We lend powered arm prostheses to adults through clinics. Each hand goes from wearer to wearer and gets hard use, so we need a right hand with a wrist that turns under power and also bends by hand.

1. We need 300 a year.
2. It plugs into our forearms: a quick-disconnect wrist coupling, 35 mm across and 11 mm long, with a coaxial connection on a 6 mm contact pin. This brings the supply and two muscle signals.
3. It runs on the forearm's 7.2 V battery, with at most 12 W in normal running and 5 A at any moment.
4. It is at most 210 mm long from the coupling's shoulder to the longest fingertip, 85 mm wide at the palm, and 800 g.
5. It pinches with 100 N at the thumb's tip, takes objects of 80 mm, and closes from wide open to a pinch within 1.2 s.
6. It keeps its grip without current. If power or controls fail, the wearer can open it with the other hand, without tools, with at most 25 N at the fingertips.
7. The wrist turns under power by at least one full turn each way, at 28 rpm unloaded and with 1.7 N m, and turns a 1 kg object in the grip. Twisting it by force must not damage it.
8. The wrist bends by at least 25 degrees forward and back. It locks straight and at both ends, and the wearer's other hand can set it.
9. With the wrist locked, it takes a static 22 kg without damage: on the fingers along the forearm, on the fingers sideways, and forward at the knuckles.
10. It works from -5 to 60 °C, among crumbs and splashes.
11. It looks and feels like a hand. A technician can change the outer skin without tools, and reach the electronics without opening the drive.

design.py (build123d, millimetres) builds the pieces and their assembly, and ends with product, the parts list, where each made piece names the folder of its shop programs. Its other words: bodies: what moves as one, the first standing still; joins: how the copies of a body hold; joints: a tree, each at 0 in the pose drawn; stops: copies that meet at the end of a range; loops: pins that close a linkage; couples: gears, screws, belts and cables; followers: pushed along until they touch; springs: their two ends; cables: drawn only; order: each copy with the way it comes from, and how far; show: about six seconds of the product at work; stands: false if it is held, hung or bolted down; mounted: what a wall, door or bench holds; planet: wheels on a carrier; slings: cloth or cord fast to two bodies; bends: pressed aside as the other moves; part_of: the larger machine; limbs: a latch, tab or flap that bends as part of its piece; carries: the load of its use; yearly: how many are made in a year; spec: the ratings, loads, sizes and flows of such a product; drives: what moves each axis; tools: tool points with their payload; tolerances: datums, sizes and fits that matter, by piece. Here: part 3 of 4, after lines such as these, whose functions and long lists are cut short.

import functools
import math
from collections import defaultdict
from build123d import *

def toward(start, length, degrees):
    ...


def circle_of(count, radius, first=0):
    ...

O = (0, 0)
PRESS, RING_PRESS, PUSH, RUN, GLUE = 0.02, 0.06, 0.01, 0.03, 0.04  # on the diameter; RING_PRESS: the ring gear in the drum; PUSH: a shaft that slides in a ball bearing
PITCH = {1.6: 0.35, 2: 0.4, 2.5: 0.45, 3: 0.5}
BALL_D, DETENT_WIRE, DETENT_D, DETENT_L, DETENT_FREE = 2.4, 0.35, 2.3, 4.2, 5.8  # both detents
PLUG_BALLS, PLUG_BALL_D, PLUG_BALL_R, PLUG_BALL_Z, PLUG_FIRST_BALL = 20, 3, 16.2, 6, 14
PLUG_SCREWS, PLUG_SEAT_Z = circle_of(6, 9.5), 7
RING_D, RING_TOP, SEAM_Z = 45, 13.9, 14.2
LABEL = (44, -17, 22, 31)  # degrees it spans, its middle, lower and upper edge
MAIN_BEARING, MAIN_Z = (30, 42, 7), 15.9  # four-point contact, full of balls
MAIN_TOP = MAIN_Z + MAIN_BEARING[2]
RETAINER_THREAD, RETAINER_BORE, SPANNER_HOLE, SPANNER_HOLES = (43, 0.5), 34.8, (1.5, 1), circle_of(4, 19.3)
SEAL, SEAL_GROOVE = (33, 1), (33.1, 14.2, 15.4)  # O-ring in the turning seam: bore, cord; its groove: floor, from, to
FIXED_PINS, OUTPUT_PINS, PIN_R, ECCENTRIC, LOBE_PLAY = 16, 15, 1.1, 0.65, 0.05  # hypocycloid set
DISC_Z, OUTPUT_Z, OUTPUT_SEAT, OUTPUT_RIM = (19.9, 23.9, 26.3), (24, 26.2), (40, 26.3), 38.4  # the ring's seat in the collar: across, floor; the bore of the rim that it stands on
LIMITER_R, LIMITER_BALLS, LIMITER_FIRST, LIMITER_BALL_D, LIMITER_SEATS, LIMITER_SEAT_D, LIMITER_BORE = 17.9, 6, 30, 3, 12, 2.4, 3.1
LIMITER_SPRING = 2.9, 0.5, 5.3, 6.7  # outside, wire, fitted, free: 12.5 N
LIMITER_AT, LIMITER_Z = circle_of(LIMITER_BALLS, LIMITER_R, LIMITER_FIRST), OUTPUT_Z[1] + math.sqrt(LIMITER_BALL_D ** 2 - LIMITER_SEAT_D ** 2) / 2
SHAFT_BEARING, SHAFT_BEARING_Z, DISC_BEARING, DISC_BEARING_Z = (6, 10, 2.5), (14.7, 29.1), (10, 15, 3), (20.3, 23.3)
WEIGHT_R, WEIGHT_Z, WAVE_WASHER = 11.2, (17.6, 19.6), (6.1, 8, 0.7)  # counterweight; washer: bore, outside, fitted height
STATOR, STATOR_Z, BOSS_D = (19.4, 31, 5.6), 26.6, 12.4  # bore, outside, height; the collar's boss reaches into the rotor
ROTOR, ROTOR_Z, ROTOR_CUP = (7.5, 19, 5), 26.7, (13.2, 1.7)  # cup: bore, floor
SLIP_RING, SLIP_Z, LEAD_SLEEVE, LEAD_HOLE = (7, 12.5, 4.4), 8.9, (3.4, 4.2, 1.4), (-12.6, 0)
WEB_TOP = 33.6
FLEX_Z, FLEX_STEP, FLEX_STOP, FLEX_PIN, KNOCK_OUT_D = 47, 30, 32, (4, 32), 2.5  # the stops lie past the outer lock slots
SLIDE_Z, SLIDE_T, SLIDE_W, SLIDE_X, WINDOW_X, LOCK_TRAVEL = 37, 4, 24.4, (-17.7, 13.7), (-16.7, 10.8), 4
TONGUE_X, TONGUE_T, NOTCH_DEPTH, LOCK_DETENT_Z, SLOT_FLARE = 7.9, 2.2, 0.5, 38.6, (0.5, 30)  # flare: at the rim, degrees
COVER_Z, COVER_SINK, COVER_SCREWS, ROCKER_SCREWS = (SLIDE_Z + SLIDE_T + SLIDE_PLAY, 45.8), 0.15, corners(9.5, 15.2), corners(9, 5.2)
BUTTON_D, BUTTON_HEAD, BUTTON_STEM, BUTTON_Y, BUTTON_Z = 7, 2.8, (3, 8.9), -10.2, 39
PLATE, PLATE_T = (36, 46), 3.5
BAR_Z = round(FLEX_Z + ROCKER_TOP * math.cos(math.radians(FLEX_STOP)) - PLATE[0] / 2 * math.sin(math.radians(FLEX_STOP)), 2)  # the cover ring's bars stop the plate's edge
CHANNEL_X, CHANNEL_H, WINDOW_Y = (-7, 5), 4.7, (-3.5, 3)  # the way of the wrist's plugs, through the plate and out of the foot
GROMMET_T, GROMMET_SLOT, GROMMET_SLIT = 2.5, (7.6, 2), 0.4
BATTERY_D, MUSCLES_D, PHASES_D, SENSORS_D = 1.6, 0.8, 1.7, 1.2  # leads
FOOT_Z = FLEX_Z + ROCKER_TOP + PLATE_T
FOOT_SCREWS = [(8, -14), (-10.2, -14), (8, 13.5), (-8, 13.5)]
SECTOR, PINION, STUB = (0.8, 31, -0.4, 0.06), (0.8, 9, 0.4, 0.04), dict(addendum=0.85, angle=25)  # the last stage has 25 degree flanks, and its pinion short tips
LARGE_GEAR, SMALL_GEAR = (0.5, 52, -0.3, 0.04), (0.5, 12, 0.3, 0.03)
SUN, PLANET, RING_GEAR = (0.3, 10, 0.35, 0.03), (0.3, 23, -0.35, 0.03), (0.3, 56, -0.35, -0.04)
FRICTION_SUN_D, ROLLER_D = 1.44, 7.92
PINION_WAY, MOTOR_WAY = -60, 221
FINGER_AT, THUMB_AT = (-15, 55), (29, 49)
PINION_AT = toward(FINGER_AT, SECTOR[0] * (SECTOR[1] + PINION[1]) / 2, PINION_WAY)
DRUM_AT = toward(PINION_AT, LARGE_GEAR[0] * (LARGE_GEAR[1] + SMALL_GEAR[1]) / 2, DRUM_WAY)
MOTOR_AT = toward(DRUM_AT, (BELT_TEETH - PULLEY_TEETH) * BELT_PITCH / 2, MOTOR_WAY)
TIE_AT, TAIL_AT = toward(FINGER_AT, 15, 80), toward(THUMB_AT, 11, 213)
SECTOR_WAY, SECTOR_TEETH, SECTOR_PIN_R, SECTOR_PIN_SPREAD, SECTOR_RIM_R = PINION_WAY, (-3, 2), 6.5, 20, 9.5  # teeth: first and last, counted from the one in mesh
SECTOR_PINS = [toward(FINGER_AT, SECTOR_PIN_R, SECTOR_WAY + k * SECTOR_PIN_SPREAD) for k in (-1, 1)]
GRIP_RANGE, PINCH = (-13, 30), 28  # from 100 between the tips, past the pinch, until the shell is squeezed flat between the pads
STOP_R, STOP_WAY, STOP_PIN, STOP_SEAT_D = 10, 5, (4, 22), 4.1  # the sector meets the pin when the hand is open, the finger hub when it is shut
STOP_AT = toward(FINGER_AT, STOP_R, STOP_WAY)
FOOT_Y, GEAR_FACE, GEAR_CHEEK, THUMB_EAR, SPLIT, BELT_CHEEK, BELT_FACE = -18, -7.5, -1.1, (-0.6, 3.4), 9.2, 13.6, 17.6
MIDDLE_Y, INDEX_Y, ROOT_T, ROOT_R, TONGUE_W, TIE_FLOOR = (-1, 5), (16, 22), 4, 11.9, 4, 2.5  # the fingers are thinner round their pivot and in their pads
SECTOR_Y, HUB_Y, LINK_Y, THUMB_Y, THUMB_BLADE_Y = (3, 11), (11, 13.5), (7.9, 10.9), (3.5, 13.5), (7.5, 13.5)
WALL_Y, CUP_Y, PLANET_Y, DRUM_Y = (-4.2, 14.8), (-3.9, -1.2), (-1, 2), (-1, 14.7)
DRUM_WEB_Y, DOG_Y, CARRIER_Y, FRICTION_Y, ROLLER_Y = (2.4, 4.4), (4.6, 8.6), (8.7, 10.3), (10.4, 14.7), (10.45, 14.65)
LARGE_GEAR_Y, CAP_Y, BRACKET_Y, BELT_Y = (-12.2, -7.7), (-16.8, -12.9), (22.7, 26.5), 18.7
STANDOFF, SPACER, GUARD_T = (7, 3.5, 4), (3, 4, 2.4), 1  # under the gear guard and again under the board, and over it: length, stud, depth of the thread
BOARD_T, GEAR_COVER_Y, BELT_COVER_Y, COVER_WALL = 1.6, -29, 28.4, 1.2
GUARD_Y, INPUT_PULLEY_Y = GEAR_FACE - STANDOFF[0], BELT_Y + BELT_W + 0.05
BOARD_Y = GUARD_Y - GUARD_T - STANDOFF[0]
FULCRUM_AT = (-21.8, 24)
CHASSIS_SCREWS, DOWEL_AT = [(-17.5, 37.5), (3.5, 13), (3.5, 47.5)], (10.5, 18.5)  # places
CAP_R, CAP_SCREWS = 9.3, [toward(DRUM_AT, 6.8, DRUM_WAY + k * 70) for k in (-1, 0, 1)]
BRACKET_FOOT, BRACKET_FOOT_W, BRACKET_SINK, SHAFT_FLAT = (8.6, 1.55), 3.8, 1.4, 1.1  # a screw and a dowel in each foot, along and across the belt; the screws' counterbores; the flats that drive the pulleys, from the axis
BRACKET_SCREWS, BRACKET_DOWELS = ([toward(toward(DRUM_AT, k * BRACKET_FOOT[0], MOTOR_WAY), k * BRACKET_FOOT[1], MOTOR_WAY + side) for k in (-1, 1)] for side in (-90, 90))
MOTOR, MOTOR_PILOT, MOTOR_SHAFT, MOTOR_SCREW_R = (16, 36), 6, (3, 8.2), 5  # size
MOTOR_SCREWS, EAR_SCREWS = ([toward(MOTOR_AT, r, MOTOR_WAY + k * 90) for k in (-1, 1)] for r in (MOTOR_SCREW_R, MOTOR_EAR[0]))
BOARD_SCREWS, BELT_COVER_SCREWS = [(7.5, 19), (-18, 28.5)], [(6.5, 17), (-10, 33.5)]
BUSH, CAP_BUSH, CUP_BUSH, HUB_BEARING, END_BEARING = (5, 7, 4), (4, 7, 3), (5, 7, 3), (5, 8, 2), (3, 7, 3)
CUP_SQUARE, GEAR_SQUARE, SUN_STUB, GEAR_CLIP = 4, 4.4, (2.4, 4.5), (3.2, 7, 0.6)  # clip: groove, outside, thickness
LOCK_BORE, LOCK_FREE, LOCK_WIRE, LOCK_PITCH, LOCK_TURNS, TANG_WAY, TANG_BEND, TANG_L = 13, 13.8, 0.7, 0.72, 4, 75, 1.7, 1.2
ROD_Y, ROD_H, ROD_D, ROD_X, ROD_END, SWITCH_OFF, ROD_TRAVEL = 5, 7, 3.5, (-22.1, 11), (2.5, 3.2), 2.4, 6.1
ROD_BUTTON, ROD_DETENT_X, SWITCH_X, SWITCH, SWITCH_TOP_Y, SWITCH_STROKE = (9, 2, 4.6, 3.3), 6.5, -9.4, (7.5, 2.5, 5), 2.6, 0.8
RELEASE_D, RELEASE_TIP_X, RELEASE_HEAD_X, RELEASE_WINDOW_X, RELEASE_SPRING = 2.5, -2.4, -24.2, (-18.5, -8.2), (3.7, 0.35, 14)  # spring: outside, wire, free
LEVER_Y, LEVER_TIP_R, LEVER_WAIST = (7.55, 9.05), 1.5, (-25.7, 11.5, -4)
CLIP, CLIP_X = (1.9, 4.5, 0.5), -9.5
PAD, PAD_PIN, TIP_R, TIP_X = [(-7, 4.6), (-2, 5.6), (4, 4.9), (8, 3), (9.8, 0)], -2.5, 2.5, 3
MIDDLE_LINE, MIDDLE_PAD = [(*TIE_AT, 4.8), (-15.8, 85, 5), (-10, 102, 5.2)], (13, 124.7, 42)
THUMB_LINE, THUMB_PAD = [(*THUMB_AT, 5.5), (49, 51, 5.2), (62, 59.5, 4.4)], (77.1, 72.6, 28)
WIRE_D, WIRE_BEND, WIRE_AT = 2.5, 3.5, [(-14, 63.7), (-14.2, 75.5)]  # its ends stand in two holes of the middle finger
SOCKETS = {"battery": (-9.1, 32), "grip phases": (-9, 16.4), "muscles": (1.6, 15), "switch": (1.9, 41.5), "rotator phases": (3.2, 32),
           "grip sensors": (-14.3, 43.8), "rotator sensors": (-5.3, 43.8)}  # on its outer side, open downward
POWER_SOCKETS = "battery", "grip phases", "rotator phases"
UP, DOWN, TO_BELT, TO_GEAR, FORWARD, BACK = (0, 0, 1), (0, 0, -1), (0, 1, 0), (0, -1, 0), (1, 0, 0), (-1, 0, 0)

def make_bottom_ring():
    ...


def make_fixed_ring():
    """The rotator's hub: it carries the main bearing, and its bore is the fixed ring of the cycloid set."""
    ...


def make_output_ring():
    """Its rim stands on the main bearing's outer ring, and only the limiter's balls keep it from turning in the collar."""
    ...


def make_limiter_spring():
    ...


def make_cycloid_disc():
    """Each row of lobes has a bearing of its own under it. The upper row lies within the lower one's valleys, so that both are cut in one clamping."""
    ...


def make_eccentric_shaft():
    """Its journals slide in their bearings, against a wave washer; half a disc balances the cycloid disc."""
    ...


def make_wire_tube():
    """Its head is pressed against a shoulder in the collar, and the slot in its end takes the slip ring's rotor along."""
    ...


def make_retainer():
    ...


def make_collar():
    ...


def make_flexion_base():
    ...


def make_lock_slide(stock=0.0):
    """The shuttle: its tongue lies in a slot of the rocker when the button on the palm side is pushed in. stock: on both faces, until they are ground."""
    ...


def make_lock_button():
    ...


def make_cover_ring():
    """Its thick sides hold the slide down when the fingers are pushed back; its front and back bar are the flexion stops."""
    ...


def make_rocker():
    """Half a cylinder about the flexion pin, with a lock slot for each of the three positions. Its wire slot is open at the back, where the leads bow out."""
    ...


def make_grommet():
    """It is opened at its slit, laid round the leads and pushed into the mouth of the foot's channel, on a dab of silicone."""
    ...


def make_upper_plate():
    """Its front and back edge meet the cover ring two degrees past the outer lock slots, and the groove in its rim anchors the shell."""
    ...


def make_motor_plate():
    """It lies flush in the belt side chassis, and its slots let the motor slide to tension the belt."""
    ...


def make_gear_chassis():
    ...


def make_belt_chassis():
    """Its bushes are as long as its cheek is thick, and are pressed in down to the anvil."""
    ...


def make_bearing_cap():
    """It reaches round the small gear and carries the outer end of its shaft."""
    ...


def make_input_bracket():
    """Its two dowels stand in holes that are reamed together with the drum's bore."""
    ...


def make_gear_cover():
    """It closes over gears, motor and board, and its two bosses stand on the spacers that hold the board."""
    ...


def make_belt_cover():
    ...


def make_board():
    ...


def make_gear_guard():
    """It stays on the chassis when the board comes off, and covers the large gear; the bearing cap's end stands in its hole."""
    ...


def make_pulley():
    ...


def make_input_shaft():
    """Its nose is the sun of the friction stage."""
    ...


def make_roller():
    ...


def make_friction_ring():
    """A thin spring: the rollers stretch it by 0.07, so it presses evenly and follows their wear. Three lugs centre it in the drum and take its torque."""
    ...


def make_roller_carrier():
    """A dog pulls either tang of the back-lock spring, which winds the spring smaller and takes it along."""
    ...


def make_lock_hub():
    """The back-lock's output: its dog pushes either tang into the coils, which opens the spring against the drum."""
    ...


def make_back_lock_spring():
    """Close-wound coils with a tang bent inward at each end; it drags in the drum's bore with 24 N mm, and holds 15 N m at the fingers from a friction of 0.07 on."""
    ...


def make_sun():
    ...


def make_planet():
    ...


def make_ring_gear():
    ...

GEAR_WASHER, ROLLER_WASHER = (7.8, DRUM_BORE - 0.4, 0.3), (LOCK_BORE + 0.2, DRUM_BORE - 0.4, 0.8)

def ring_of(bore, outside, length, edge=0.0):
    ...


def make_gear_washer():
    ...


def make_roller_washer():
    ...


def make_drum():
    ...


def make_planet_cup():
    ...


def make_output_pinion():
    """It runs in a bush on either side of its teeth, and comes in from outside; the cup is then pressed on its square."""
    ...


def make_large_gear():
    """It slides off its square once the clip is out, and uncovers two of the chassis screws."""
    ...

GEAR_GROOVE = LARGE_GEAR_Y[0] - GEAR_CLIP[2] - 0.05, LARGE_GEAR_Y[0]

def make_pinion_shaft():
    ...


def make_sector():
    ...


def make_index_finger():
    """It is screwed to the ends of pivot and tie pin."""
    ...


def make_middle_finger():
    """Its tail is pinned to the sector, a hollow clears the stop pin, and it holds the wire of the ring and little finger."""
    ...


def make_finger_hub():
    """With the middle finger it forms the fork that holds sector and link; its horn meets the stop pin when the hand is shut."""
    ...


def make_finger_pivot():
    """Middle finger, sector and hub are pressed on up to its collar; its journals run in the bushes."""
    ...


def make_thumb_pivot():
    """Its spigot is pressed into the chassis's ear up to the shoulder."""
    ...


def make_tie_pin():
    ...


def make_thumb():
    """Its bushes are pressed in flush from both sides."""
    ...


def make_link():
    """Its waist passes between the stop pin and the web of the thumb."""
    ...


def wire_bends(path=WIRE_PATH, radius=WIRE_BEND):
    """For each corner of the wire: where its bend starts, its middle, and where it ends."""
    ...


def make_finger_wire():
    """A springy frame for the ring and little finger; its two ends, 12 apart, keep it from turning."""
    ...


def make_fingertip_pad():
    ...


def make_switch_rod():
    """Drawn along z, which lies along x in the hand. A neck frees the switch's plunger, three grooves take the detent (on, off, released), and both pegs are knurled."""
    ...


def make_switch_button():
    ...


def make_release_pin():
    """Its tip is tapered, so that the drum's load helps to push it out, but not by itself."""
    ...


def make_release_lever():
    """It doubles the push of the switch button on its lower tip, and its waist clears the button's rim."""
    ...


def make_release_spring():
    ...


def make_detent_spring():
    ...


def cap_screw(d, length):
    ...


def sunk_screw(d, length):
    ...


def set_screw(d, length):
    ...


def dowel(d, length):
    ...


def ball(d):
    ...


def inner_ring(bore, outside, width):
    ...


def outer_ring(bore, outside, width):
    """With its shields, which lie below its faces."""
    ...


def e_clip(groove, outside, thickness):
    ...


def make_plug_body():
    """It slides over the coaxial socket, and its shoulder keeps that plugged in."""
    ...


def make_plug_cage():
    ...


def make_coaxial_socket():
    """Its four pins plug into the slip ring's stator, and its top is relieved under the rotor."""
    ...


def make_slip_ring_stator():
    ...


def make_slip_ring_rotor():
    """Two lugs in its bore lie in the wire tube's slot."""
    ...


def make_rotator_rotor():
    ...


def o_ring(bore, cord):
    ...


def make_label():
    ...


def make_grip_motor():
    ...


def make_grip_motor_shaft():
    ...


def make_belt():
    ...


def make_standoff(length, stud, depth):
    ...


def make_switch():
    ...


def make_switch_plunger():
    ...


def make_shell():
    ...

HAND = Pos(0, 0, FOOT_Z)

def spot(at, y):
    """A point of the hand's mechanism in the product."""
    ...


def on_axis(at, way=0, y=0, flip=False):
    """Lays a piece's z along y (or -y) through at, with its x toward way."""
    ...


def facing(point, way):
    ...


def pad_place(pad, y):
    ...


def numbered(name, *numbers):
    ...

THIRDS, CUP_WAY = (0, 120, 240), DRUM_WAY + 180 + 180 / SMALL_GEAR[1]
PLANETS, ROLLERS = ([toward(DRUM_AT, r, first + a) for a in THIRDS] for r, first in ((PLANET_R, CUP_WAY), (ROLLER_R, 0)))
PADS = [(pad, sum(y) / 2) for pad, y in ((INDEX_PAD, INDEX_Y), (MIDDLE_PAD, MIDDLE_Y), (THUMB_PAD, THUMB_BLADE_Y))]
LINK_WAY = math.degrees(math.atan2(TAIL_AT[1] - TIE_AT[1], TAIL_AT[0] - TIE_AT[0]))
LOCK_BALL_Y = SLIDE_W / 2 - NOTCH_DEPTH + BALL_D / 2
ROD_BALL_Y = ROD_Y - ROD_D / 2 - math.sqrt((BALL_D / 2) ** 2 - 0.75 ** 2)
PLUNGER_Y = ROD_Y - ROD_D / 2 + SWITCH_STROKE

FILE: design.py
if __name__ == "__main__":
    bush, steel_ball, detent_spring, detent_screw = ring_of(*BUSH, 0.2), ball(BALL_D), make_detent_spring(), set_screw(3, 3)
    lock_button, switch_button, planet, roller, pulley, pad, standoff = make_lock_button(), make_switch_button(), make_planet(), make_roller(), make_pulley(), make_fingertip_pad(), make_standoff(*STANDOFF)
    shaft_inner, shaft_outer, disc_inner, disc_outer = (ring(*size) for size in (SHAFT_BEARING, DISC_BEARING) for ring in (inner_ring, outer_ring))
    plug_ball, plug_screw, cover_screw, plate_screw, chassis_screw = ball(PLUG_BALL_D), cap_screw(2.5, 10), sunk_screw(3, 18), sunk_screw(2.5, 8), cap_screw(2.5, 20)
    small_screw, motor_screw, bracket_screw, board_screw, tie_screw = cap_screw(2, 5), cap_screw(1.6, 4), cap_screw(2, 10), sunk_screw(2, 4), cap_screw(3, 8)
    short_pin, long_pin, sector_pin = dowel(2, 6), dowel(2, 10), dowel(3, 14)
    limiter_ball, limiter_spring, ear_screw, spacer = ball(LIMITER_BALL_D), make_limiter_spring(), cap_screw(2, 8), make_standoff(*SPACER)
    bushes = [(FINGER_AT, GEAR_CHEEK - BUSH[2]), (PINION_AT, GEAR_CHEEK - BUSH[2]), (FINGER_AT, BELT_CHEEK), (PINION_AT, BELT_CHEEK), (THUMB_AT, THUMB_Y[0]), (THUMB_AT, THUMB_Y[1] - BUSH[2])]
    detents = [facing((0, LOCK_BALL_Y, LOCK_DETENT_Z), TO_BELT), facing(spot((ROD_DETENT_X, ROD_H), ROD_BALL_Y), TO_GEAR)]
    assembly = Compound(children=[
        Pos() * make_bottom_ring(),  # Bottom ring-1
        Pos(0, 0, sum(SEAL_GROOVE[1:]) / 2) * o_ring(*SEAL),  # Seam seal-1
        Pos() * make_plug_body(),  # Plug body-1
        Pos() * make_plug_cage(),  # Plug cage-1
        *[Pos(*p, PLUG_BALL_Z) * plug_ball for p in circle_of(PLUG_BALLS, PLUG_BALL_R, PLUG_FIRST_BALL)],  # Plug ball
        Pos() * make_coaxial_socket(),  # Coaxial socket-1
        *[facing((*p, PLUG_SEAT_Z), DOWN) * plug_screw for p in PLUG_SCREWS],  # Plug screw
        Pos() * make_fixed_ring(),  # Fixed cycloid ring-1
        Pos(0, 0, SLIP_Z) * make_slip_ring_stator(),  # Slip ring stator-1
        Pos(0, 0, SLIP_Z) * make_slip_ring_rotor(),  # Slip ring rotor-1
        Pos(0, 0, MAIN_Z) * inner_ring(*MAIN_BEARING),  # Main bearing inner ring-1
        Pos(0, 0, MAIN_Z) * outer_ring(*MAIN_BEARING),  # Main bearing outer ring-1
        Pos() * make_retainer(),  # Bearing retainer-1
        Pos() * make_collar(),  # Collar-1
        Rot(0, 0, LABEL[1] - LABEL[0] / 2) * make_label(),  # Label-1
        Pos() * make_output_ring(),  # Output cycloid ring-1
        *[Pos(*p, LIMITER_Z) * limiter_ball for p in LIMITER_AT],  # Limiter ball
        *[Pos(*p, WEB_TOP - LIMITER_SPRING[2]) * limiter_spring for p in LIMITER_AT],  # Limiter spring
        Pos(ECCENTRIC, 0, 0) * make_cycloid_disc(),  # Cycloid disc-1
        Pos() * make_eccentric_shaft(),  # Eccentric shaft-1
        *[Pos(ECCENTRIC, 0, z) * disc_inner for z in DISC_BEARING_Z],  # Disc bearing inner ring

        *[Pos(ECCENTRIC, 0, z) * disc_outer for z in DISC_BEARING_Z],  # Disc bearing outer ring
        *[Pos(0, 0, z) * shaft_inner for z in SHAFT_BEARING_Z],  # Shaft bearing inner ring
        *[Pos(0, 0, z) * shaft_outer for z in SHAFT_BEARING_Z],  # Shaft bearing outer ring
        Pos(0, 0, STATOR_Z) * ring_of(*STATOR),  # Rotator stator-1
        Pos(0, 0, ROTOR_Z) * make_rotator_rotor(),  # Rotator rotor-1
        Pos(0, 0, SHAFT_BEARING_Z[1] - WAVE_WASHER[2]) * ring_of(*WAVE_WASHER),  # Wave washer-1
        Pos() * make_wire_tube(),  # Wire tube-1
        Pos(*LEAD_HOLE, STATOR_Z + STATOR[2]) * ring_of(*LEAD_SLEEVE),  # Lead sleeve-1
        Pos() * make_flexion_base(),  # Flexion base-1
        Pos() * make_lock_slide(),  # Lock slide-1
        *[facing((x, BUTTON_Y, BUTTON_Z), way) * lock_button for x, way in zip(SLIDE_X[::-1], (FORWARD, BACK))],  # Lock button
        *[place * steel_ball for place in detents],  # Detent ball
        *[place * Pos(0, 0, 0.9) * detent_spring for place in detents],  # Detent spring
        *[place * Pos(0, 0, 0.9 + DETENT_L + 3) * detent_screw for place in detents],  # Detent screw
        Pos() * make_cover_ring(),  # Cover ring-1
        *[Pos(*p, COVER_Z[1] - COVER_SINK) * cover_screw for p in COVER_SCREWS],  # Cover ring screw
        facing((0, -FLEX_PIN[1] / 2, FLEX_Z), TO_BELT) * dowel(*FLEX_PIN),  # Flexion pin-1
        Pos(0, 0, FLEX_Z) * make_rocker(),  # Rocker-1
        HAND * make_upper_plate(),  # Upper plate-1
        on_axis(O, y=GEAR_FACE + GROMMET_T, flip=True) * make_grommet(),  # Cable grommet-1
        *[Pos(*p, FOOT_Z) * plate_screw for p in ROCKER_SCREWS],  # Plate screw
        *[facing((*p, FOOT_Z - PLATE_T), DOWN) * plate_screw for p in FOOT_SCREWS],  # Plate screw
        HAND * make_gear_chassis(),  # Gear side chassis-1
        HAND * make_belt_chassis(),  # Belt side chassis-1
        *[on_axis(p, y=GEAR_FACE + 2.7, flip=True) * chassis_screw for p in CHASSIS_SCREWS],  # Chassis screw
        *[on_axis(p, y=SPLIT - 6) * long_pin for p in (DOWEL_AT, FULCRUM_AT)],  # Chassis dowel
        on_axis(STOP_AT, y=BELT_FACE - 0.5 - STOP_PIN[1]) * dowel(*STOP_PIN),  # Stop pin-1
        *[on_axis(p, y=y) * bush for p, y in bushes],  # Bush
        on_axis(MOTOR_AT, MOTOR_WAY, WALL_Y[1]) * make_motor_plate(),  # Motor plate-1
        *[on_axis(p, y=BELT_FACE) * ear_screw for p in EAR_SCREWS],  # Motor plate screw
        on_axis(MOTOR_AT, MOTOR_WAY, WALL_Y[1]) * make_grip_motor(),  # Grip motor-1
        on_axis(MOTOR_AT, y=WALL_Y[1]) * make_grip_motor_shaft(),  # Grip motor shaft-1
        *[on_axis(p, y=BELT_FACE - 1.6) * motor_screw for p in MOTOR_SCREWS],  # Motor screw
        on_axis(MOTOR_AT, y=BELT_Y - 0.05) * pulley,  # Pulley-1
        on_axis(DRUM_AT, y=INPUT_PULLEY_Y, flip=True) * pulley,  # Pulley-2
        on_axis(DRUM_AT, MOTOR_WAY, BELT_Y) * make_belt(),  # Belt-1
        on_axis(DRUM_AT) * make_input_shaft(),  # Input shaft-1
        on_axis(DRUM_AT, MOTOR_WAY) * make_input_bracket(),  # Input bracket-1
        *[on_axis(p, y=BRACKET_Y[1] - BRACKET_SINK) * bracket_screw for p in BRACKET_SCREWS],  # Bracket screw
        *[on_axis(p, y=BELT_FACE - 2.4) * short_pin for p in BRACKET_DOWELS],  # Bracket dowel
        on_axis(DRUM_AT, y=BRACKET_Y[0]) * inner_ring(*END_BEARING),  # End bearing inner ring-1
        on_axis(DRUM_AT, y=BRACKET_Y[0]) * outer_ring(*END_BEARING),  # End bearing outer ring-1
        on_axis(DRUM_AT, y=DRUM_WEB_Y[0]) * inner_ring(*HUB_BEARING),  # Drum bearing inner ring-1
        on_axis(DRUM_AT, y=DRUM_WEB_Y[0]) * outer_ring(*HUB_BEARING),  # Drum bearing outer ring-1
        on_axis(DRUM_AT) * make_drum(),  # Drum-1
        on_axis(DRUM_AT, y=FRICTION_Y[0]) * make_friction_ring(),  # Friction ring-1
        on_axis(DRUM_AT, y=FRICTION_Y[0] - ROLLER_WASHER[2]) * make_roller_washer(),  # Roller washer-1
        *[on_axis(p, y=ROLLER_Y[0]) * roller for p in ROLLERS],  # Roller
        *[on_axis(p, y=CARRIER_Y[0]) * short_pin for p in ROLLERS],  # Roller pin
        on_axis(DRUM_AT) * make_roller_carrier(),  # Roller carrier-1
        on_axis(DRUM_AT, y=DRUM_WEB_Y[1] + LOCK_WIRE / 2 + RUN) * make_back_lock_spring(),  # Back lock spring-1
        on_axis(DRUM_AT) * make_lock_hub(),  # Back lock hub-1
        on_axis(DRUM_AT, CUP_WAY) * make_sun(),  # Sun gear-1
        on_axis(DRUM_AT, y=DRUM_WEB_Y[0] - GEAR_WASHER[2]) * make_gear_washer(),  # Gear washer-1
        on_axis(DRUM_AT, CUP_WAY) * make_ring_gear(),  # Ring gear-1
        *[on_axis(p, CUP_WAY + a * (1 - RING_GEAR[1] / PLANET[1])) * planet for p, a in zip(PLANETS, THIRDS)],  # Planet gear
        *[on_axis(p, y=PLANET_Y[1] - 6) * short_pin for p in PLANETS],  # Planet pin
        on_axis(DRUM_AT, CUP_WAY) * make_planet_cup(),  # Planet cup-1
        on_axis(DRUM_AT, CUP_WAY) * make_output_pinion(),  # Output pinion-1
        on_axis(DRUM_AT, y=WALL_Y[0] - CUP_BUSH[2]) * ring_of(*CUP_BUSH, 0.2),  # Cup bush-1
        HAND * make_bearing_cap(),  # Bearing cap-1
        on_axis(DRUM_AT, y=CAP_Y[1] - CAP_BUSH[2]) * ring_of(*CAP_BUSH, 0.2),  # Cap bush-1
        *[on_axis(p, y=GEAR_FACE - 2.2, flip=True) * small_screw for p in CAP_SCREWS],  # Small screw
        on_axis(PINION_AT, PINION_WAY) * make_large_gear(),  # Large gear-1
        on_axis(PINION_AT, -90, GEAR_GROOVE[1] - GEAR_CLIP[2]) * e_clip(*GEAR_CLIP),  # Gear clip-1
        on_axis(PINION_AT, PINION_WAY) * make_pinion_shaft(),  # Pinion shaft-1
        on_axis(FINGER_AT, SECTOR_WAY) * make_sector(),  # Sector-1
        *[on_axis(p, y=HUB_Y[1], flip=True) * sector_pin for p in SECTOR_PINS],  # Sector pin
        on_axis(FINGER_AT) * make_finger_pivot(),  # Finger pivot-1
        HAND * make_finger_hub(),  # Finger hub-1
        HAND * make_middle_finger(),  # Middle finger-1
        HAND * make_index_finger(),  # Index finger-1
        on_axis(TIE_AT) * make_tie_pin(),  # Tie pin-1
        *[on_axis(TIE_AT, y=y, flip=y < 0) * tie_screw for y in (MIDDLE_Y[0], INDEX_Y[1])],  # Tie screw
        on_axis(FINGER_AT, y=INDEX_Y[1]) * cap_screw(3, 6),  # Pivot screw-1
        HAND * make_finger_wire(),  # Finger wire-1
        facing(spot((WIRE_AT[0][0] - WIRE_D / 2 - 4, WIRE_AT[0][1]), MIDDLE_Y[0] + ROOT_T / 2), BACK) * set_screw(2, 4),  # Wire screw-1
        on_axis(TIE_AT, LINK_WAY) * make_link(),  # Link-1
        on_axis(TAIL_AT, y=THUMB_Y[0]) * dowel(3, 10),  # Link pin-1
        HAND * make_thumb(),  # Thumb-1
        on_axis(THUMB_AT) * make_thumb_pivot(),  # Thumb pivot-1
        *[pad_place(*p) * pad for p in PADS],  # Fingertip pad
        *[on_axis(toward(p, PAD_PIN, p[2]), y=y - 5) * long_pin for p, y in PADS],  # Pad pin
        facing(spot((0, ROD_H), ROD_Y), FORWARD) * make_switch_rod(),  # Switch rod-1
        *[facing(spot((x, ROD_H), ROD_Y), way) * switch_button for x, way in zip(ROD_X, (BACK, FORWARD))],  # Switch button
        on_axis((SWITCH_X, ROD_H), y=SWITCH_TOP_Y) * make_switch(),  # Switch-1
        on_axis((SWITCH_X, ROD_H), y=PLUNGER_Y) * make_switch_plunger(),  # Switch plunger-1
        HAND * make_release_lever(),  # Release lever-1
        facing(spot((0, DRUM_AT[1]), ROD_Y), FORWARD) * make_release_pin(),  # Release pin-1
        facing(spot((RELEASE_WINDOW_X[0], DRUM_AT[1]), ROD_Y), FORWARD) * make_release_spring(),  # Release spring-1
        Plane(spot((CLIP_X, DRUM_AT[1]), ROD_Y), x_dir=TO_GEAR, z_dir=FORWARD).location * e_clip(*CLIP),  # Release clip-1
        *[on_axis(p, y=y, flip=True) * standoff for y in (GEAR_FACE, GUARD_Y - GUARD_T) for p in BOARD_SCREWS],  # Standoff
        on_axis(O, y=GUARD_Y, flip=True) * make_gear_guard(),  # Gear guard-1
        on_axis(O, y=BOARD_Y, flip=True) * make_board(),  # Controller board-1
        *[on_axis(p, y=BOARD_Y - BOARD_T, flip=True) * spacer for p in BOARD_SCREWS],  # Board spacer
        HAND * make_gear_cover(),  # Gear cover-1
        *[on_axis(p, y=GEAR_COVER_Y, flip=True) * board_screw for p in BOARD_SCREWS],  # Gear cover screw
        HAND * make_belt_cover(),  # Belt cover-1
        *[on_axis(p, y=BELT_FACE + 1.6) * small_screw for p in BELT_COVER_SCREWS],  # Small screw
        Pos() * make_shell(),  # Hand shell-1
    ])

ALLOY, HARD_ALLOY, STAINLESS = "aluminium 6061-T6", "aluminium 7075-T6", "stainless steel 303"
GEAR_STEEL, CASE_STEEL, ROLLER_STEEL, LOCK_STEEL = "alloy steel 42CrMo4", "case-hardening steel 16MnCr5", "bearing steel 100Cr6", "stainless steel 420"
LOBE_STEEL = "wear steel 450 HB"  # hard as sold: the cycloid flanks are cut last, and no quench moves them
MADE = {
    "Bottom ring": (HARD_ALLOY, "polished aluminium"), "Fixed cycloid ring": (LOBE_STEEL, "steel"), "Output cycloid ring": (LOBE_STEEL, "steel"), "Cycloid disc": (LOBE_STEEL, "steel"),
    "Eccentric shaft": (STAINLESS, "steel"), "Wire tube": ("brass C360", "brass"), "Bearing retainer": (STAINLESS, "steel"), "Collar": (ALLOY, "#b3ad8c anodised aluminium"),
    "Flexion base": (HARD_ALLOY, "aluminium"), "Lock slide": (LOCK_STEEL, "steel"), "Lock button": (STAINLESS, "polished steel"), "Cover ring": (HARD_ALLOY, "aluminium"),
    "Rocker": (LOCK_STEEL, "steel"), "Upper plate": (HARD_ALLOY, "aluminium"), "Gear side chassis": (HARD_ALLOY, "aluminium"), "Belt side chassis": (HARD_ALLOY, "aluminium"),
    "Pulley": (HARD_ALLOY, "aluminium"), "Input shaft": (ROLLER_STEEL, "steel"), "Input bracket": (HARD_ALLOY, "aluminium"),
    "Drum": (CASE_STEEL, "steel"), "Friction ring": (ROLLER_STEEL, "steel"), "Roller washer": ("stainless steel 304", "steel"), "Roller": (ROLLER_STEEL, "steel"),
    "Roller carrier": (GEAR_STEEL, "steel"), "Back lock spring": ("spring steel", "steel"), "Back lock hub": (GEAR_STEEL, "steel"), "Sun gear": (GEAR_STEEL, "steel"),
    "Gear washer": ("stainless steel 304", "steel"), "Ring gear": (GEAR_STEEL, "steel"), "Planet gear": (GEAR_STEEL, "steel"), "Planet cup": (GEAR_STEEL, "steel"),
    "Output pinion": (CASE_STEEL, "steel"), "Bearing cap": (HARD_ALLOY, "aluminium"), "Large gear": (CASE_STEEL, "steel"), "Pinion shaft": (CASE_STEEL, "steel"),
    "Sector": (CASE_STEEL, "steel"), "Finger hub": (GEAR_STEEL, "steel"), "Middle finger": (HARD_ALLOY, "aluminium"), "Index finger": (HARD_ALLOY, "aluminium"),
    "Tie pin": (GEAR_STEEL, "steel"), "Finger wire": ("stainless spring steel 301", "steel"), "Link": (GEAR_STEEL, "steel"), "Thumb": (HARD_ALLOY, "aluminium"),
    "Fingertip pad": ("silicone", "#d9c39a rubber"), "Switch rod": (STAINLESS, "steel"), "Switch button": ("acetal (POM)", "white plastic"), "Release lever": (GEAR_STEEL, "steel"),
    "Release pin": (GEAR_STEEL, "steel"), "Release spring": ("spring steel", "steel"), "Detent spring": ("spring steel", "steel"), "Controller board": ("FR4", "green plastic"),
    "Gear cover": ("PA12", "dark grey plastic"), "Belt cover": ("PA12", "dark grey plastic"), "Hand shell": ("silicone", "#b39562 plastic"), "Cable grommet": ("silicone", "black rubber"),
    "Finger pivot": (LOCK_STEEL, "steel"), "Thumb pivot": (LOCK_STEEL, "steel"), "Motor plate": (HARD_ALLOY, "aluminium"), "Gear guard": (HARD_ALLOY, "aluminium"), "Limiter spring": ("spring steel", "steel"),
}


def bought(name, finish="steel", **more):
    return {"bought": name, "finish": finish, **more}


def bearing(piece, name, grams):
    return {f"{piece} inner ring": bought(name, grams=grams[0]), f"{piece} outer ring": bought(name, grams=grams[1])}


def thread(d, a, b, male=False, pitch=None):
    return {"male": male, "d": d, "pitch": pitch or PITCH[d], "from": list(a), "to": list(b)}


QUICK_DISCONNECT = "prosthetic quick-disconnect wrist plug 35 mm"
GRIP_MOTOR = "brushless motor 16 x 36, 7.2 V 8 W, 11000 rpm, 21 mNm stall, with Hall sensors as encoder"
ROTATOR_MOTOR = "frameless brushless motor 31 x 5.6 with cup rotor, 7.2 V 8 W, 6500 rpm, 48 mNm stall, with Hall sensors as encoder"
SLIP, MICRO_SWITCH = "pancake slip ring 12.5 x 4.4, 4 ways, 5 A, with pin receptacles in its stator", "ultra-miniature plunger switch 7.5 x 2.5 x 5, 1.2 travel, normally closed, 30 V 0.1 A"
pieces = {name: {"folder": name.lower().replace(" ", "_"), "material": material, "finish": finish} for name, (material, finish) in MADE.items()}
pieces["Back lock spring"]["flexible"] = True
pieces["Bearing retainer"]["threads"] = [thread(RETAINER_THREAD[0], (0, 0, SEAM_Z), (0, 0, MAIN_Z), True, RETAINER_THREAD[1])]
pieces["Collar"]["threads"] = [thread(RETAINER_THREAD[0], (0, 0, SEAM_Z), (0, 0, MAIN_Z), False, RETAINER_THREAD[1])]
pieces["Lock button"]["threads"] = [thread(2, (0, 0, -1.1), (0, 0, -3.8), True)]
pieces["Lock slide"]["threads"] = [thread(2, (x, BUTTON_Y, BUTTON_Z), (x - math.copysign(4.5, x), BUTTON_Y, BUTTON_Z)) for x in SLIDE_X]
pieces |= {
    "Plug body": bought(QUICK_DISCONNECT, "blackened steel", grams=22), "Plug cage": bought(QUICK_DISCONNECT, "black plastic", grams=3, material="acetal (POM)"),
    "Plug ball": bought(QUICK_DISCONNECT, "chrome", grams=0.11), "Coaxial socket": bought("prosthetic coaxial socket 13 mm, 4 ways, 5 A, with contact pins", "black plastic", grams=3),
    "Slip ring stator": bought(SLIP, "black plastic", grams=1.5), "Slip ring rotor": bought(SLIP, "brass", grams=0.5),
    **bearing("Main bearing", "four-point contact ball bearing 30x42x7, full complement, static moment 70 N m", (11, 19)), **bearing("Disc bearing", "ball bearing 6700 10x15x3 C3", (0.5, 0.9)),
    **bearing("Shaft bearing", "ball bearing MR106 6x10x2.5 C3", (0.2, 0.4)), **bearing("Drum bearing", "ball bearing MR85 5x8x2 C3", (0.1, 0.2)),
    "End bearing inner ring": {"bought": "BEARING 683"}, "End bearing outer ring": {"bought": "BEARING 683"},
    "Rotator stator": bought(ROTATOR_MOTOR, "copper", grams=16), "Rotator rotor": bought(ROTATOR_MOTOR, grams=6),
    "Wave washer": bought("wave spring washer 6.1 x 8, 1.3 high when free, 8 N at 0.7", material="spring steel", grams=0.02), "Seam seal": {"bought": "ORING 33x1", "material": "rubber NBR"},
    "Grip motor": bought(GRIP_MOTOR, grams=36, threads=[thread(1.6, (0, k * MOTOR_SCREW_R, 0), (0, k * MOTOR_SCREW_R, -3.2)) for k in (-1, 1)]), "Grip motor shaft": bought(GRIP_MOTOR, grams=1),
    "Belt": bought("timing belt MXL 2.032 mm pitch, 36 teeth, 3.2 wide", "black rubber", material="rubber", grams=0.3),
    "Switch": bought(MICRO_SWITCH, "black plastic", grams=0.3), "Switch plunger": bought(MICRO_SWITCH, "red plastic", grams=0.02),
    "Label": bought("self-adhesive polyester label 18 x 9", "#c3cbb8 plastic", material="PET", grams=0.03),
    "Lead sleeve": bought("PTFE cable sleeve 3.4 x 4.2, as a grommet", "white plastic", material="PTFE", grams=0.02),
    "Bush": bought("solid bronze bush 5x7x4", "bronze", material="phosphor bronze", grams=0.65), "Cap bush": bought("sintered bronze bush 4x7x3", "bronze", material="sintered bronze", grams=0.5),
    "Cup bush": bought("solid bronze bush 5x7x3", "bronze", material="phosphor bronze", grams=0.5),
    **{name: bought(f"hardened dowel pin {size} m6", material=ROLLER_STEEL) for name, size in {
        "Flexion pin": "4x32", "Stop pin": "4x22", "Roller pin": "2x6", "Planet pin": "2x6", "Sector pin": "3x14", "Link pin": "3x10"}.items()},
    **{name: bought(f"hexagon standoff M2 x {length}, male and female", "brass", material="brass C360", grams=grams, threads=[thread(2, (0, 0, 0), (0, 0, -stud), True), thread(2, (0, 0, length), (0, 0, length - depth))])
       for name, (length, stud, depth), grams in (("Standoff", STANDOFF, 0.6), ("Board spacer", SPACER, 0.3))},
    **{name: {"bought": size} for name, size in {
        "Plug screw": "ISO4762 M2.5x10", "Cover ring screw": "ISO10642 M3x18", "Plate screw": "ISO10642 M2.5x8", "Chassis screw": "ISO4762 M2.5x20", "Motor screw": "ISO4762 M1.6x4",
        "Bracket screw": "ISO4762 M2x10", "Small screw": "ISO4762 M2x5", "Gear cover screw": "ISO10642 M2x4", "Motor plate screw": "ISO4762 M2x8", "Tie screw": "ISO4762 M3x8", "Pivot screw": "ISO4762 M3x6", "Wire screw": "ISO4026 M2x4", "Detent screw": "ISO4026 M3x3",
        "Detent ball": "BALL 2.4", "Limiter ball": "BALL 3", "Chassis dowel": "ISO2338 2x10", "Bracket dowel": "ISO2338 2x6", "Pad pin": "ISO2338 2x10", "Release clip": "DIN6799 1.9", "Gear clip": "DIN6799 3.2"}.items()},
}

PLUG = ["Plug body-1", "Plug cage-1", *numbered("Plug ball", PLUG_BALLS)]
# The drum, with its rings and washers, stands with the palm while the release pin is in it, and spins once that is drawn
# The output ring turns with the collar, and slips against it only when the hand is twisted too hard
bodies = {
    "plug": ["Bottom ring-1"],
    "collar": ["Collar-1", "Label-1", "Main bearing outer ring-1", "Bearing retainer-1", "Output cycloid ring-1", "Shaft bearing outer ring-2", "Rotator stator-1", "Wire tube-1", "Lead sleeve-1", "Slip ring rotor-1",
               "Flexion base-1", "Cover ring-1", *numbered("Cover ring screw", 4), "Flexion pin-1", "Detent spring-1", "Detent screw-1", *numbered("Limiter ball", LIMITER_BALLS), *numbered("Limiter spring", LIMITER_BALLS)],
    "eccentric": ["Eccentric shaft-1", "Rotator rotor-1", "Wave washer-1", *numbered("Disc bearing inner ring", 2), *numbered("Shaft bearing inner ring", 2)],
    "disc": ["Cycloid disc-1", *numbered("Disc bearing outer ring", 2)],
    "shuttle": ["Lock slide-1", *numbered("Lock button", 2)],
    "lock ball": ["Detent ball-1"],
    "palm": ["Gear side chassis-1", "Belt side chassis-1", "Rocker-1", "Upper plate-1", "Cable grommet-1", "Stop pin-1", *numbered("Plate screw", 8), *numbered("Chassis screw", 3), *numbered("Chassis dowel", 2), *numbered("Bush", 4),
             "Grip motor-1", "Motor plate-1", *numbered("Motor plate screw", 2), *numbered("Motor screw", 2), "Belt-1", "Input bracket-1", *numbered("Bracket screw", 2), *numbered("Bracket dowel", 2), "End bearing outer ring-1",
             "Drum bearing outer ring-1", "Cup bush-1", "Drum-1", "Friction ring-1", "Roller washer-1", "Gear washer-1", "Ring gear-1", "Bearing cap-1", "Cap bush-1", *numbered("Small screw", 5), "Thumb pivot-1", "Switch-1", "Detent spring-2", "Detent screw-2",
             "Release spring-1", *numbered("Standoff", 4), "Gear guard-1", "Controller board-1", *numbered("Board spacer", 2), "Gear cover-1", *numbered("Gear cover screw", 2), "Belt cover-1", "Hand shell-1"],
    "fingers": ["Middle finger-1", "Index finger-1", "Sector-1", *numbered("Sector pin", 2), "Finger pivot-1", "Finger hub-1", "Tie pin-1", *numbered("Tie screw", 2), "Pivot screw-1", "Finger wire-1", "Wire screw-1",
                *numbered("Fingertip pad", 2), *numbered("Pad pin", 2)],
    "thumb": ["Thumb-1", *numbered("Bush", 5, 6), "Link pin-1", "Fingertip pad-3", "Pad pin-3"],
    "link": ["Link-1"],
    "pinion": ["Pinion shaft-1", "Large gear-1", "Gear clip-1"],
    "cup": ["Planet cup-1", "Output pinion-1", *numbered("Planet pin", 3)],
    **{f"planet {k}": [f"Planet gear-{k}"] for k in (1, 2, 3)},
    "sun": ["Back lock hub-1", "Sun gear-1", "Back lock spring-1", "Roller carrier-1", *numbered("Roller pin", 3), "Drum bearing inner ring-1"],
    **{f"roller {k}": [f"Roller-{k}"] for k in (1, 2, 3)},
    "input": ["Input shaft-1", "Pulley-2", "End bearing inner ring-1"],
    "grip rotor": ["Grip motor shaft-1", "Pulley-1"],
    "switch rod": ["Switch rod-1", *numbered("Switch button", 2)],
    "rod ball": ["Detent ball-2"],
    "plunger": ["Switch plunger-1"],
    "lever": ["Release lever-1"],
    "release pin": ["Release pin-1", "Release clip-1"],
}


def hinge(name, on, moves, at, axis=TO_BELT, **more):
    return {"name": name, "type": "hinge", "on": on, "moves": moves, "at": list(at), "axis": list(axis), **more}


def slide(name, on, moves, at, axis, travel, **more):
    return {"name": name, "type": "slide", "on": on, "moves": moves, "at": list(at), "axis": list(axis), "range": [0, travel], **more}


def joined(how, host, *copies):
    return [[copy, host, how] for copy in copies]


def put(copies, way=None, travel=30, **more):
    return {"put": [copies] if isinstance(copies, str) else copies, **({"from": list(way), "travel": travel} if way else {}), **more}


def group(name, steps, way, travel=40, **more):
    return [{"group": name, "steps": steps}, put("@" + name, way, travel, **more)]


def rings(bearing_name, k=1):
    return [f"{bearing_name} inner ring-{k}", f"{bearing_name} outer ring-{k}"]


def cable(d, colour, radius, *path):
    """A lead along its corners, each bent to the radius. It hangs free beside the flexion pin."""
    ways = [(Vector(b) - Vector(a)).normalized() for a, b in zip(path, path[1:])]
    points = [(Vector(path[0]), ways[0])]
    for (start, middle, end), into, out in zip(wire_bends(path, radius), ways, ways[1:]):
        points += [(start, into), (middle, (into + out).normalized()), (end, out)]
    points.append((Vector(path[-1]), ways[-1]))
    kept = [(p, way) for k, (p, way) in enumerate(points) if not FLEX_Z - 1 < p.Z < FLEX_Z + 4 and (k == 0 or (p - points[k - 1][0]).length > 0.2)]
    return {"d": d, "finish": f"{colour} plastic", "through": [["collar" if p.Z < FLEX_Z else "palm", list(p), list(way)] for p, way in kept]}


def on_board(x, h, lift):
    """A point so far over the board's outer side."""
    return spot((x, h), BOARD_Y - BOARD_T - lift)


def plug_of(socket, aside=0):
    """A lead's last corner and its end: it enters its plug from below."""
    (x, h), (mouth, straight) = SOCKETS[socket], (4.2, 1.2) if socket in POWER_SOCKETS else (2.4, 1)
    return on_board(x + aside, h - mouth - straight, 1), on_board(x + aside, h - mouth, 1)


def out_of_foot(lane, y, turn, lift):
    """Through the plate's window and the grommet, out between the foot's lugs, and up toward the board."""
    return spot((lane, CHANNEL_H / 2), y), spot((lane, CHANNEL_H / 2), GEAR_FACE - 2), on_board(turn, CHANNEL_H / 2, lift)


def tube_lead(x, y, bow):
    """From the slip ring up the wire tube, and in a bow behind the flexion pin."""
    return (x, y, SLIP_Z + SLIP_RING[2]), (x, y, WEB_TOP + 1.4), (*bow, FLEX_Z - 2)


def rotator_lead(x, y, knee, belly):
    """From the stator forward under the rocker, and in a bow behind the flexion pin."""
    return (x, y, STATOR_Z + STATOR[2]), (x, y, knee), belly, (belly[0] - 2.6, belly[1], FLEX_Z + 2)


def motor_lead(way, lift):
    """From the rim of the grip motor's end, in a half circle round the board's lower edge."""
    (x, h), y = toward(MOTOR_AT, MOTOR[0] / 2, way), WALL_Y[1] - MOTOR[1] + 2
    return spot((x, h), y), spot((x, h - 3.2), y), on_board(x, h - 3.2, lift)


ROTATOR_RATIO = (FIXED_PINS - 1) * OUTPUT_PINS
FRICTION_RING_RUN = FRICTION_SUN_D + 2 * ROLLER_D
SHELL_THUMB, THUMB_RANGE = [[THUMB_AT[0] + 4, -20, 80], [100, 40, 150]], (-17, 42)
LEVER_LIFT = (ROD_TRAVEL - SWITCH_OFF - 0.1) * (DRUM_AT[1] - FULCRUM_AT[1]) / (FULCRUM_AT[1] - ROD_H)
LOAD_LIMIT = 216  # 22 kg, in any direction

product = {
    "name": "Myoelectric prosthetic hand with wrist rotator and flexion wrist",
    "yearly": 300,
    "pieces": pieces,
    "bodies": bodies,

    # Every thread is set with removable threadlocker; gears and bushes are greased.
    "joins": [
        *joined("press", "Fixed cycloid ring-1", "Shaft bearing outer ring-1"), *joined("glue", "Bottom ring-1", "Slip ring stator-1"),
        *joined("press", "Collar-1", "Shaft bearing outer ring-2", "Wire tube-1", "Lead sleeve-1"), *joined("glue", "Collar-1", "Rotator stator-1", "Label-1"),
        *joined("press", "Eccentric shaft-1", *numbered("Disc bearing inner ring", 2)), *joined("glue", "Eccentric shaft-1", "Rotator rotor-1"),
        *joined("press", "Cycloid disc-1", *numbered("Disc bearing outer ring", 2)), *joined("press", "Flexion base-1", "Flexion pin-1"),
        *joined("press", "Gear side chassis-1", *numbered("Chassis dowel", 2), *numbered("Bush", 2), "Cup bush-1", "Thumb pivot-1", "Stop pin-1"), *joined("glue", "Gear side chassis-1", "Switch-1", "Cable grommet-1"),
        *joined("press", "Belt side chassis-1", *numbered("Bush", 3, 4)), *joined("press", "Bearing cap-1", "Cap bush-1"), *joined("press", "Input bracket-1", "End bearing outer ring-1", *numbered("Bracket dowel", 2)),
        *joined("press", "Drum-1", "Ring gear-1", "Drum bearing outer ring-1"), *joined("glue", "Grip motor shaft-1", "Pulley-1"),
        *joined("glue", "Input shaft-1", "Pulley-2"), *joined("press", "Input shaft-1", "End bearing inner ring-1"), *joined("press", "Roller carrier-1", *numbered("Roller pin", 3)),
        *joined("press", "Back lock hub-1", "Sun gear-1"), *joined("glue", "Back lock hub-1", "Drum bearing inner ring-1"), *joined("press", "Planet cup-1", "Output pinion-1", *numbered("Planet pin", 3)),
        *(j for part in ("Middle finger-1", "Sector-1", "Finger hub-1") for j in joined("press", part, "Finger pivot-1", *numbered("Sector pin", 2))),
        *joined("press", "Index finger-1", "Pad pin-1"), *joined("press", "Middle finger-1", "Pad pin-2"), *joined("press", "Thumb-1", *numbered("Bush", 5, 6), "Link pin-1", "Pad pin-3"),
        *joined("press", "Switch rod-1", *numbered("Switch button", 2)), *joined("snap", "Upper plate-1", "Hand shell-1"),
    ],
    "joints": [
        hinge("rotation", "plug", "collar", (0, 0, MAIN_Z), UP),
        hinge("eccentric", "plug", "eccentric", (0, 0, ROTOR_Z), UP),
        hinge("disc", "eccentric", "disc", (ECCENTRIC, 0, DISC_Z[1]), UP),
        slide("unlock", "collar", "shuttle", (0, 0, BUTTON_Z), FORWARD, LOCK_TRAVEL, holds_by=["Detent ball-1", "Lock slide-1"]),
        slide("lock ball", "collar", "lock ball", (0, LOCK_BALL_Y, LOCK_DETENT_Z), TO_BELT, NOTCH_DEPTH + 0.05),
        hinge("flexion", "collar", "palm", (0, 0, FLEX_Z), range=[-FLEX_STOP, FLEX_STOP], after={"unlock": LOCK_TRAVEL}, holds_by=["Lock slide-1", "Rocker-1"]),
        hinge("grip", "palm", "fingers", spot(FINGER_AT, SPLIT), range=list(GRIP_RANGE), after={"flexion": 0}),
        hinge("thumb", "palm", "thumb", spot(THUMB_AT, SPLIT), TO_GEAR),
        hinge("link", "fingers", "link", spot(TIE_AT, sum(LINK_Y) / 2)),
        hinge("pinion", "palm", "pinion", spot(PINION_AT, SPLIT)),
        hinge("cup", "palm", "cup", spot(DRUM_AT, CUP_Y[0])),
        *(hinge(f"planet {k + 1}", "cup", f"planet {k + 1}", spot(p, sum(PLANET_Y) / 2)) for k, p in enumerate(PLANETS)),
        hinge("sun", "palm", "sun", spot(DRUM_AT, DRUM_WEB_Y[0])),
        *(hinge(f"roller {k + 1}", "sun", f"roller {k + 1}", spot(p, sum(ROLLER_Y) / 2)) for k, p in enumerate(ROLLERS)),
        hinge("input", "palm", "input", spot(DRUM_AT, BRACKET_Y[0])),
        hinge("grip rotor", "palm", "grip rotor", spot(MOTOR_AT, WALL_Y[1])),
        slide("switch", "palm", "switch rod", spot((0, ROD_H), ROD_Y), FORWARD, ROD_TRAVEL, holds_by=["Detent ball-2", "Switch rod-1"]),
        slide("rod ball", "palm", "rod ball", spot((ROD_DETENT_X, ROD_H), ROD_BALL_Y), TO_GEAR, 0.3),
        slide("plunger", "palm", "plunger", spot((SWITCH_X, ROD_H), PLUNGER_Y), TO_GEAR, SWITCH_STROKE + 0.05),
        hinge("lever", "palm", "lever", spot(FULCRUM_AT, sum(LEVER_Y) / 2), TO_GEAR, range=[0, 14]),
        slide("release pin", "palm", "release pin", spot((CLIP_X, DRUM_AT[1]), ROD_Y), BACK, LEVER_LIFT + 0.5),
    ],
    "stops": [{"joint": "flexion", "at": k * FLEX_STOP, "between": ["Upper plate-1", "Cover ring-1"]} for k in (-1, 1)]
    + [{"joint": "grip", "at": at, "between": [copy, "Stop pin-1"]} for at, copy in zip(GRIP_RANGE, ("Sector-1", "Finger hub-1"))]
    + [{"joint": "switch", "at": ROD_TRAVEL, "between": ["Switch button-1", "Gear side chassis-1"]}],
    "loops": [{"between": ["link", "thumb"], "at": spot(TAIL_AT, sum(LINK_Y) / 2), "axis": list(TO_BELT)},
              {"between": ["thumb", "shell thumb"], "at": spot(THUMB_PAD, PADS[2][1]), "type": "ball"}],
    # The rollers press on the input shaft with about 145 N each (1.5 GPa), which in traction grease carries 1.4 times the stalled motor's torque
    "couples": [
        {"follows": "eccentric", "drive": "rotation", "ratio": ROTATOR_RATIO, "between": ["Cycloid disc-1", "Output cycloid ring-1"], "planet": True},
        {"follows": "disc", "drive": "eccentric", "ratio": -FIXED_PINS / (FIXED_PINS - 1), "between": ["Cycloid disc-1", "Fixed cycloid ring-1"], "planet": True},
        {"follows": "pinion", "drive": "grip", "ratio": -SECTOR[1] / PINION[1], "between": ["Pinion shaft-1", "Sector-1"]},
        {"follows": "cup", "drive": "pinion", "ratio": -LARGE_GEAR[1] / SMALL_GEAR[1], "between": ["Output pinion-1", "Large gear-1"]},
        *({"follows": f"planet {k}", "drive": "cup", "ratio": -RING_GEAR[1] / PLANET[1], "between": [f"Planet gear-{k}", "Ring gear-1"], "planet": True} for k in (1, 2, 3)),
        {"follows": "sun", "drive": "cup", "ratio": 1 + RING_GEAR[1] / SUN[1], "between": ["Sun gear-1", "Planet gear-1"], "planet": True},
        *({"follows": f"roller {k}", "drive": "sun", "ratio": -FRICTION_RING_RUN / ROLLER_D, "between": [f"Roller-{k}", "Friction ring-1"], "friction": True, "planet": True} for k in (1, 2, 3)),
        {"follows": "input", "drive": "sun", "ratio": 1 + FRICTION_RING_RUN / FRICTION_SUN_D, "between": ["Input shaft-1", "Roller-1"], "friction": True, "planet": True},
        {"follows": "grip rotor", "drive": "input", "between": ["Pulley-1", "Pulley-2"], "belt": "Belt-1"},
    ],
    "followers": [
        {"joint": "lock ball", "between": ["Detent ball-1", "Lock slide-1"], "toward": -1},
        {"joint": "rod ball", "between": ["Detent ball-2", "Switch rod-1"], "toward": -1},
        {"joint": "plunger", "between": ["Switch plunger-1", "Switch rod-1"], "toward": -1},
        {"joint": "lever", "between": ["Release lever-1", "Switch button-1"], "toward": -1},
        {"joint": "release pin", "between": ["Release pin-1", "Release lever-1"], "toward": -1},
    ],
    "springs": [
        {"copy": "Detent spring-1", "from": ["collar", [0, LOCK_BALL_Y + 0.9 + DETENT_L, LOCK_DETENT_Z]], "to": ["lock ball", [0, LOCK_BALL_Y + 0.9, LOCK_DETENT_Z]]},
        {"copy": "Detent spring-2", "from": ["palm", spot((ROD_DETENT_X, ROD_H), ROD_BALL_Y - 0.9 - DETENT_L)], "to": ["rod ball", spot((ROD_DETENT_X, ROD_H), ROD_BALL_Y - 0.9)]},
        {"copy": "Release spring-1", "from": ["palm", spot((RELEASE_WINDOW_X[0], DRUM_AT[1]), ROD_Y)], "to": ["release pin", spot((CLIP_X, DRUM_AT[1]), ROD_Y)]},
    ],
    "limbs": [{"name": "shell thumb", "of": "Hand shell-1", "box": SHELL_THUMB, "at": spot(THUMB_AT, SPLIT), "axis": list(TO_GEAR), "range": list(THUMB_RANGE)}],
    "slings": [["Hand shell-1", "palm", "fingers"]],
    "bends": [["Hand shell-1", copy] for copy in ("Collar-1", "Cover ring-1", "Flexion base-1", "Link-1", "Thumb-1", "Switch button-2", "Release pin-1", "Lock button-1")],
    # Neither motor has a brake of its own: the cycloid set cannot be driven back, and the back-lock spring holds the grip
    "drives": [
        {"joint": "rotation", "by": ["Rotator stator-1", "Rotator rotor-1"], "rated": 0.7, "peak": 1.7, "speed": 168, "brake": True},
        {"joint": "grip", "by": ["Grip motor-1", "Grip motor shaft-1"], "rated": 5, "peak": 15, "speed": 44, "brake": True},
    ],
    # 7.2 V, 5 A at most, from the protected battery in the forearm: coaxial socket, its pins, slip ring, a self-resetting 1.5 A fuse, then the board's MOSFET switch, which the switch rod turns on and off.
    # 3.3 V, 0.1 A from the board's regulator feeds the microcontroller and the Hall sensors. The two muscle signals cross the slip ring with the supply, and have a lead and a plug of their own.
    # Each motor has a 5 A bridge of six MOSFETs with a shunt, three AWG 26 cores for its phases and five thin ones for its sensors; those of the grip motor are flat cables.
    # One motor runs at a time, on about 1 A. Stalled, the grip draws 3.4 A and the rotator 4.5 A, until the controller cuts them off after half a second (or else the fuse does); both then hold without current.
    # The wrist is finished on the bench with a keyed plug on each of its four leads, and silicone seals tube and sleeve round them. The plugs pass the rocker's slot, the plate's window and the foot's channel.
    # Each of these leads has 3 to 4 mm of slack in its bow behind the flexion pin, of which the joint takes up to 2.6, and slides in the grommet.
    # All sockets are on the outer side of the board, which is screwed down first and keeps the leads off the gears.
    "cables": [
        cable(BATTERY_D, "grey", 5.6, *tube_lead(-0.45, -0.4, (-8.2, -1.4)), *out_of_foot(-3.7, 0, -5, 2.8), on_board(-7.4, 22, 2.8), *plug_of("battery", 0.8)),
        cable(MUSCLES_D, "white", 4, *tube_lead(0.85, -0.4, (-6.2, -1.4)), *out_of_foot(2, -1.4, 2.6, 1), plug_of("muscles", 1)[1]),
        cable(PHASES_D, "red", 5.7, *rotator_lead(-12.3, 0.7, 37, (-1.7, 1.25, 39)), *out_of_foot(0.2, 1, 1, 2.6), on_board(1.8, 21, 2.6), *plug_of("rotator phases", -1)),
        cable(SENSORS_D, "blue", 4.2, *rotator_lead(-13.2, -0.5, 36, (-3.6, 1.4, 40.4)), *out_of_foot(-1.7, 1.2, -2.6, 2.7), on_board(-4, 36.2, 2.7), *plug_of("rotator sensors", 1.2)),
        cable(0.8, "red", 2.8, *motor_lead(270, 1), plug_of("grip phases", 0.2)[1]),
        cable(0.6, "blue", 2.8, *motor_lead(240, 2.4), on_board(-13.4, 21, 2.4), on_board(-14.8, 27, 1), plug_of("grip sensors", -0.5)[1]),
        cable(0.8, "black", 3, *(spot((SWITCH_X + 2.5, ROD_H), y) for y in (SWITCH_TOP_Y - SWITCH[2] - 3, -9)), on_board(-0.8, ROD_H, 2.6), on_board(0, 35.4, 2.6), *plug_of("switch", -1)),
    ],
    "tolerances": {
        "Collar": {"general": "ISO 2768-fH", "datums": [[0, 20.5, MAIN_TOP], [0, MAIN_BEARING[1] / 2, MAIN_Z + 3]],
                   "features": [{"at": [0, MAIN_BEARING[1] / 2, MAIN_Z + 3], "size": "H7", "ra": 0.8}, {"at": [0, OUTPUT_SEAT[0] / 2, OUTPUT_Z[0] + 1], "size": "H7", "position": 0.02, "ra": 0.8}, {"at": [18, 0, OUTPUT_SEAT[1]], "place": 0.03}]},
        "Output cycloid ring": {"general": "ISO 2768-fH", "datums": [[0, 19.6, MAIN_TOP]], "features": [{"at": [0, (OUTPUT_SEAT[0] - RUN) / 2, OUTPUT_Z[0] + 1], "size": "h6"}, {"at": [0, 15, OUTPUT_Z[1]], "place": 0.03}]},
        "Fixed cycloid ring": {"general": "ISO 2768-fH", "datums": [[0, 16, MAIN_TOP]], "features": [{"at": [0, MAIN_BEARING[0] / 2, MAIN_Z + 3], "size": "h6", "ra": 0.8}]},
        "Cycloid disc": {"general": "ISO 2768-fH"},
        "Drum": {"general": "ISO 2768-fH", "features": [{"at": [LOCK_BORE / 2, 0, DOG_Y[0] + 2], "size": "H7", "ra": 0.4}]},
        "Flexion base": {"general": "ISO 2768-fH", "datums": [[15, 0, SLIDE_Z]], "features": [{"at": [0, 19, COVER_Z[0]], "place": 0.02}]},
        "Lock slide": {"general": "ISO 2768-fH", "datums": [[13, 0, SLIDE_Z]], "features": [{"at": [13, 0, SLIDE_Z + SLIDE_T], "place": 0.01}, {"at": [9, 0, SLIDE_Z + SLIDE_T - TONGUE_T], "place": 0.02}]},
        "Cover ring": {"general": "ISO 2768-fH", "datums": [[17, 0, COVER_Z[0]]], "features": [{"at": [17, 0, BAR_Z], "place": 0.05}]},
        "Rocker": {"general": "ISO 2768-fH"},
        "together": [["Middle finger", "Sector"], ["Sector", "Finger hub"]],
    },
    "carries": [{"on": ["Middle finger-1", "Index finger-1"], "newtons": LOAD_LIMIT, "way": list(way)} for way in (UP, TO_GEAR)],
    "spec": {
        "grams": 638,
        "volts": 7.2, "watts": 12, "use": "held", "celsius": [-5, 60],
        "loads": [{"on": "Fingertip pad-3", "newtons": 100, "way": [0.6, 0, -0.8], "at": spot(THUMB_PAD, PADS[2][1])}, {"joint": "rotation", "newton_metres": 1.7},
                  {"on": "Gear side chassis-1", "newtons": LOAD_LIMIT, "way": list(FORWARD), "at": spot(FINGER_AT, GEAR_CHEEK)}],
    },
    "tools": [{"on": "Fingertip pad-2", "at": spot(MIDDLE_PAD, PADS[1][1]), "payload_kg": 1}],
    "order": [
        put("Collar-1"), put("Wire tube-1", DOWN), put(rings("Shaft bearing", 2), DOWN), put("Lead sleeve-1", UP), put("Rotator stator-1", DOWN), put("Output cycloid ring-1", DOWN),
        *group("eccentric", [put("Eccentric shaft-1"), *group("disc", [put("Cycloid disc-1"), put(rings("Disc bearing"), UP), put(rings("Disc bearing", 2), UP)], UP),
                             put("Rotator rotor-1", UP), put("Wave washer-1", UP)], DOWN),
        *group("hub", [put("Fixed cycloid ring-1"), put(rings("Shaft bearing"), UP), put(rings("Main bearing"), DOWN)], DOWN), put("Bearing retainer-1", DOWN),
        *group("bottom ring", [put("Bottom ring-1"), put("Seam seal-1", UP), put(["Slip ring stator-1", "Slip ring rotor-1"], DOWN)], DOWN),
        put("Coaxial socket-1", DOWN), put(PLUG, DOWN), put(numbered("Plug screw", 6), DOWN), put(numbered("Limiter ball", LIMITER_BALLS), UP), put(numbered("Limiter spring", LIMITER_BALLS), UP),
        *group("flexion base", [put("Flexion base-1"), put("Lock slide-1", UP), put("Detent ball-1", TO_BELT), put("Detent spring-1", TO_BELT), put("Detent screw-1", TO_BELT)], UP),
        put("Cover ring-1", UP), put(numbered("Cover ring screw", 4), UP), put("Lock button-1", FORWARD), put("Lock button-2", BACK),
        *group("hand", [
            put("Gear side chassis-1"), put([*numbered("Bush", 2), "Cup bush-1", *numbered("Chassis dowel", 2), "Thumb pivot-1", "Stop pin-1"], TO_BELT),
            put("Output pinion-1", TO_GEAR), *group("cup", [put("Planet cup-1"), put(numbered("Planet pin", 3), TO_BELT)], TO_BELT), put(numbered("Planet gear", 3), TO_BELT),
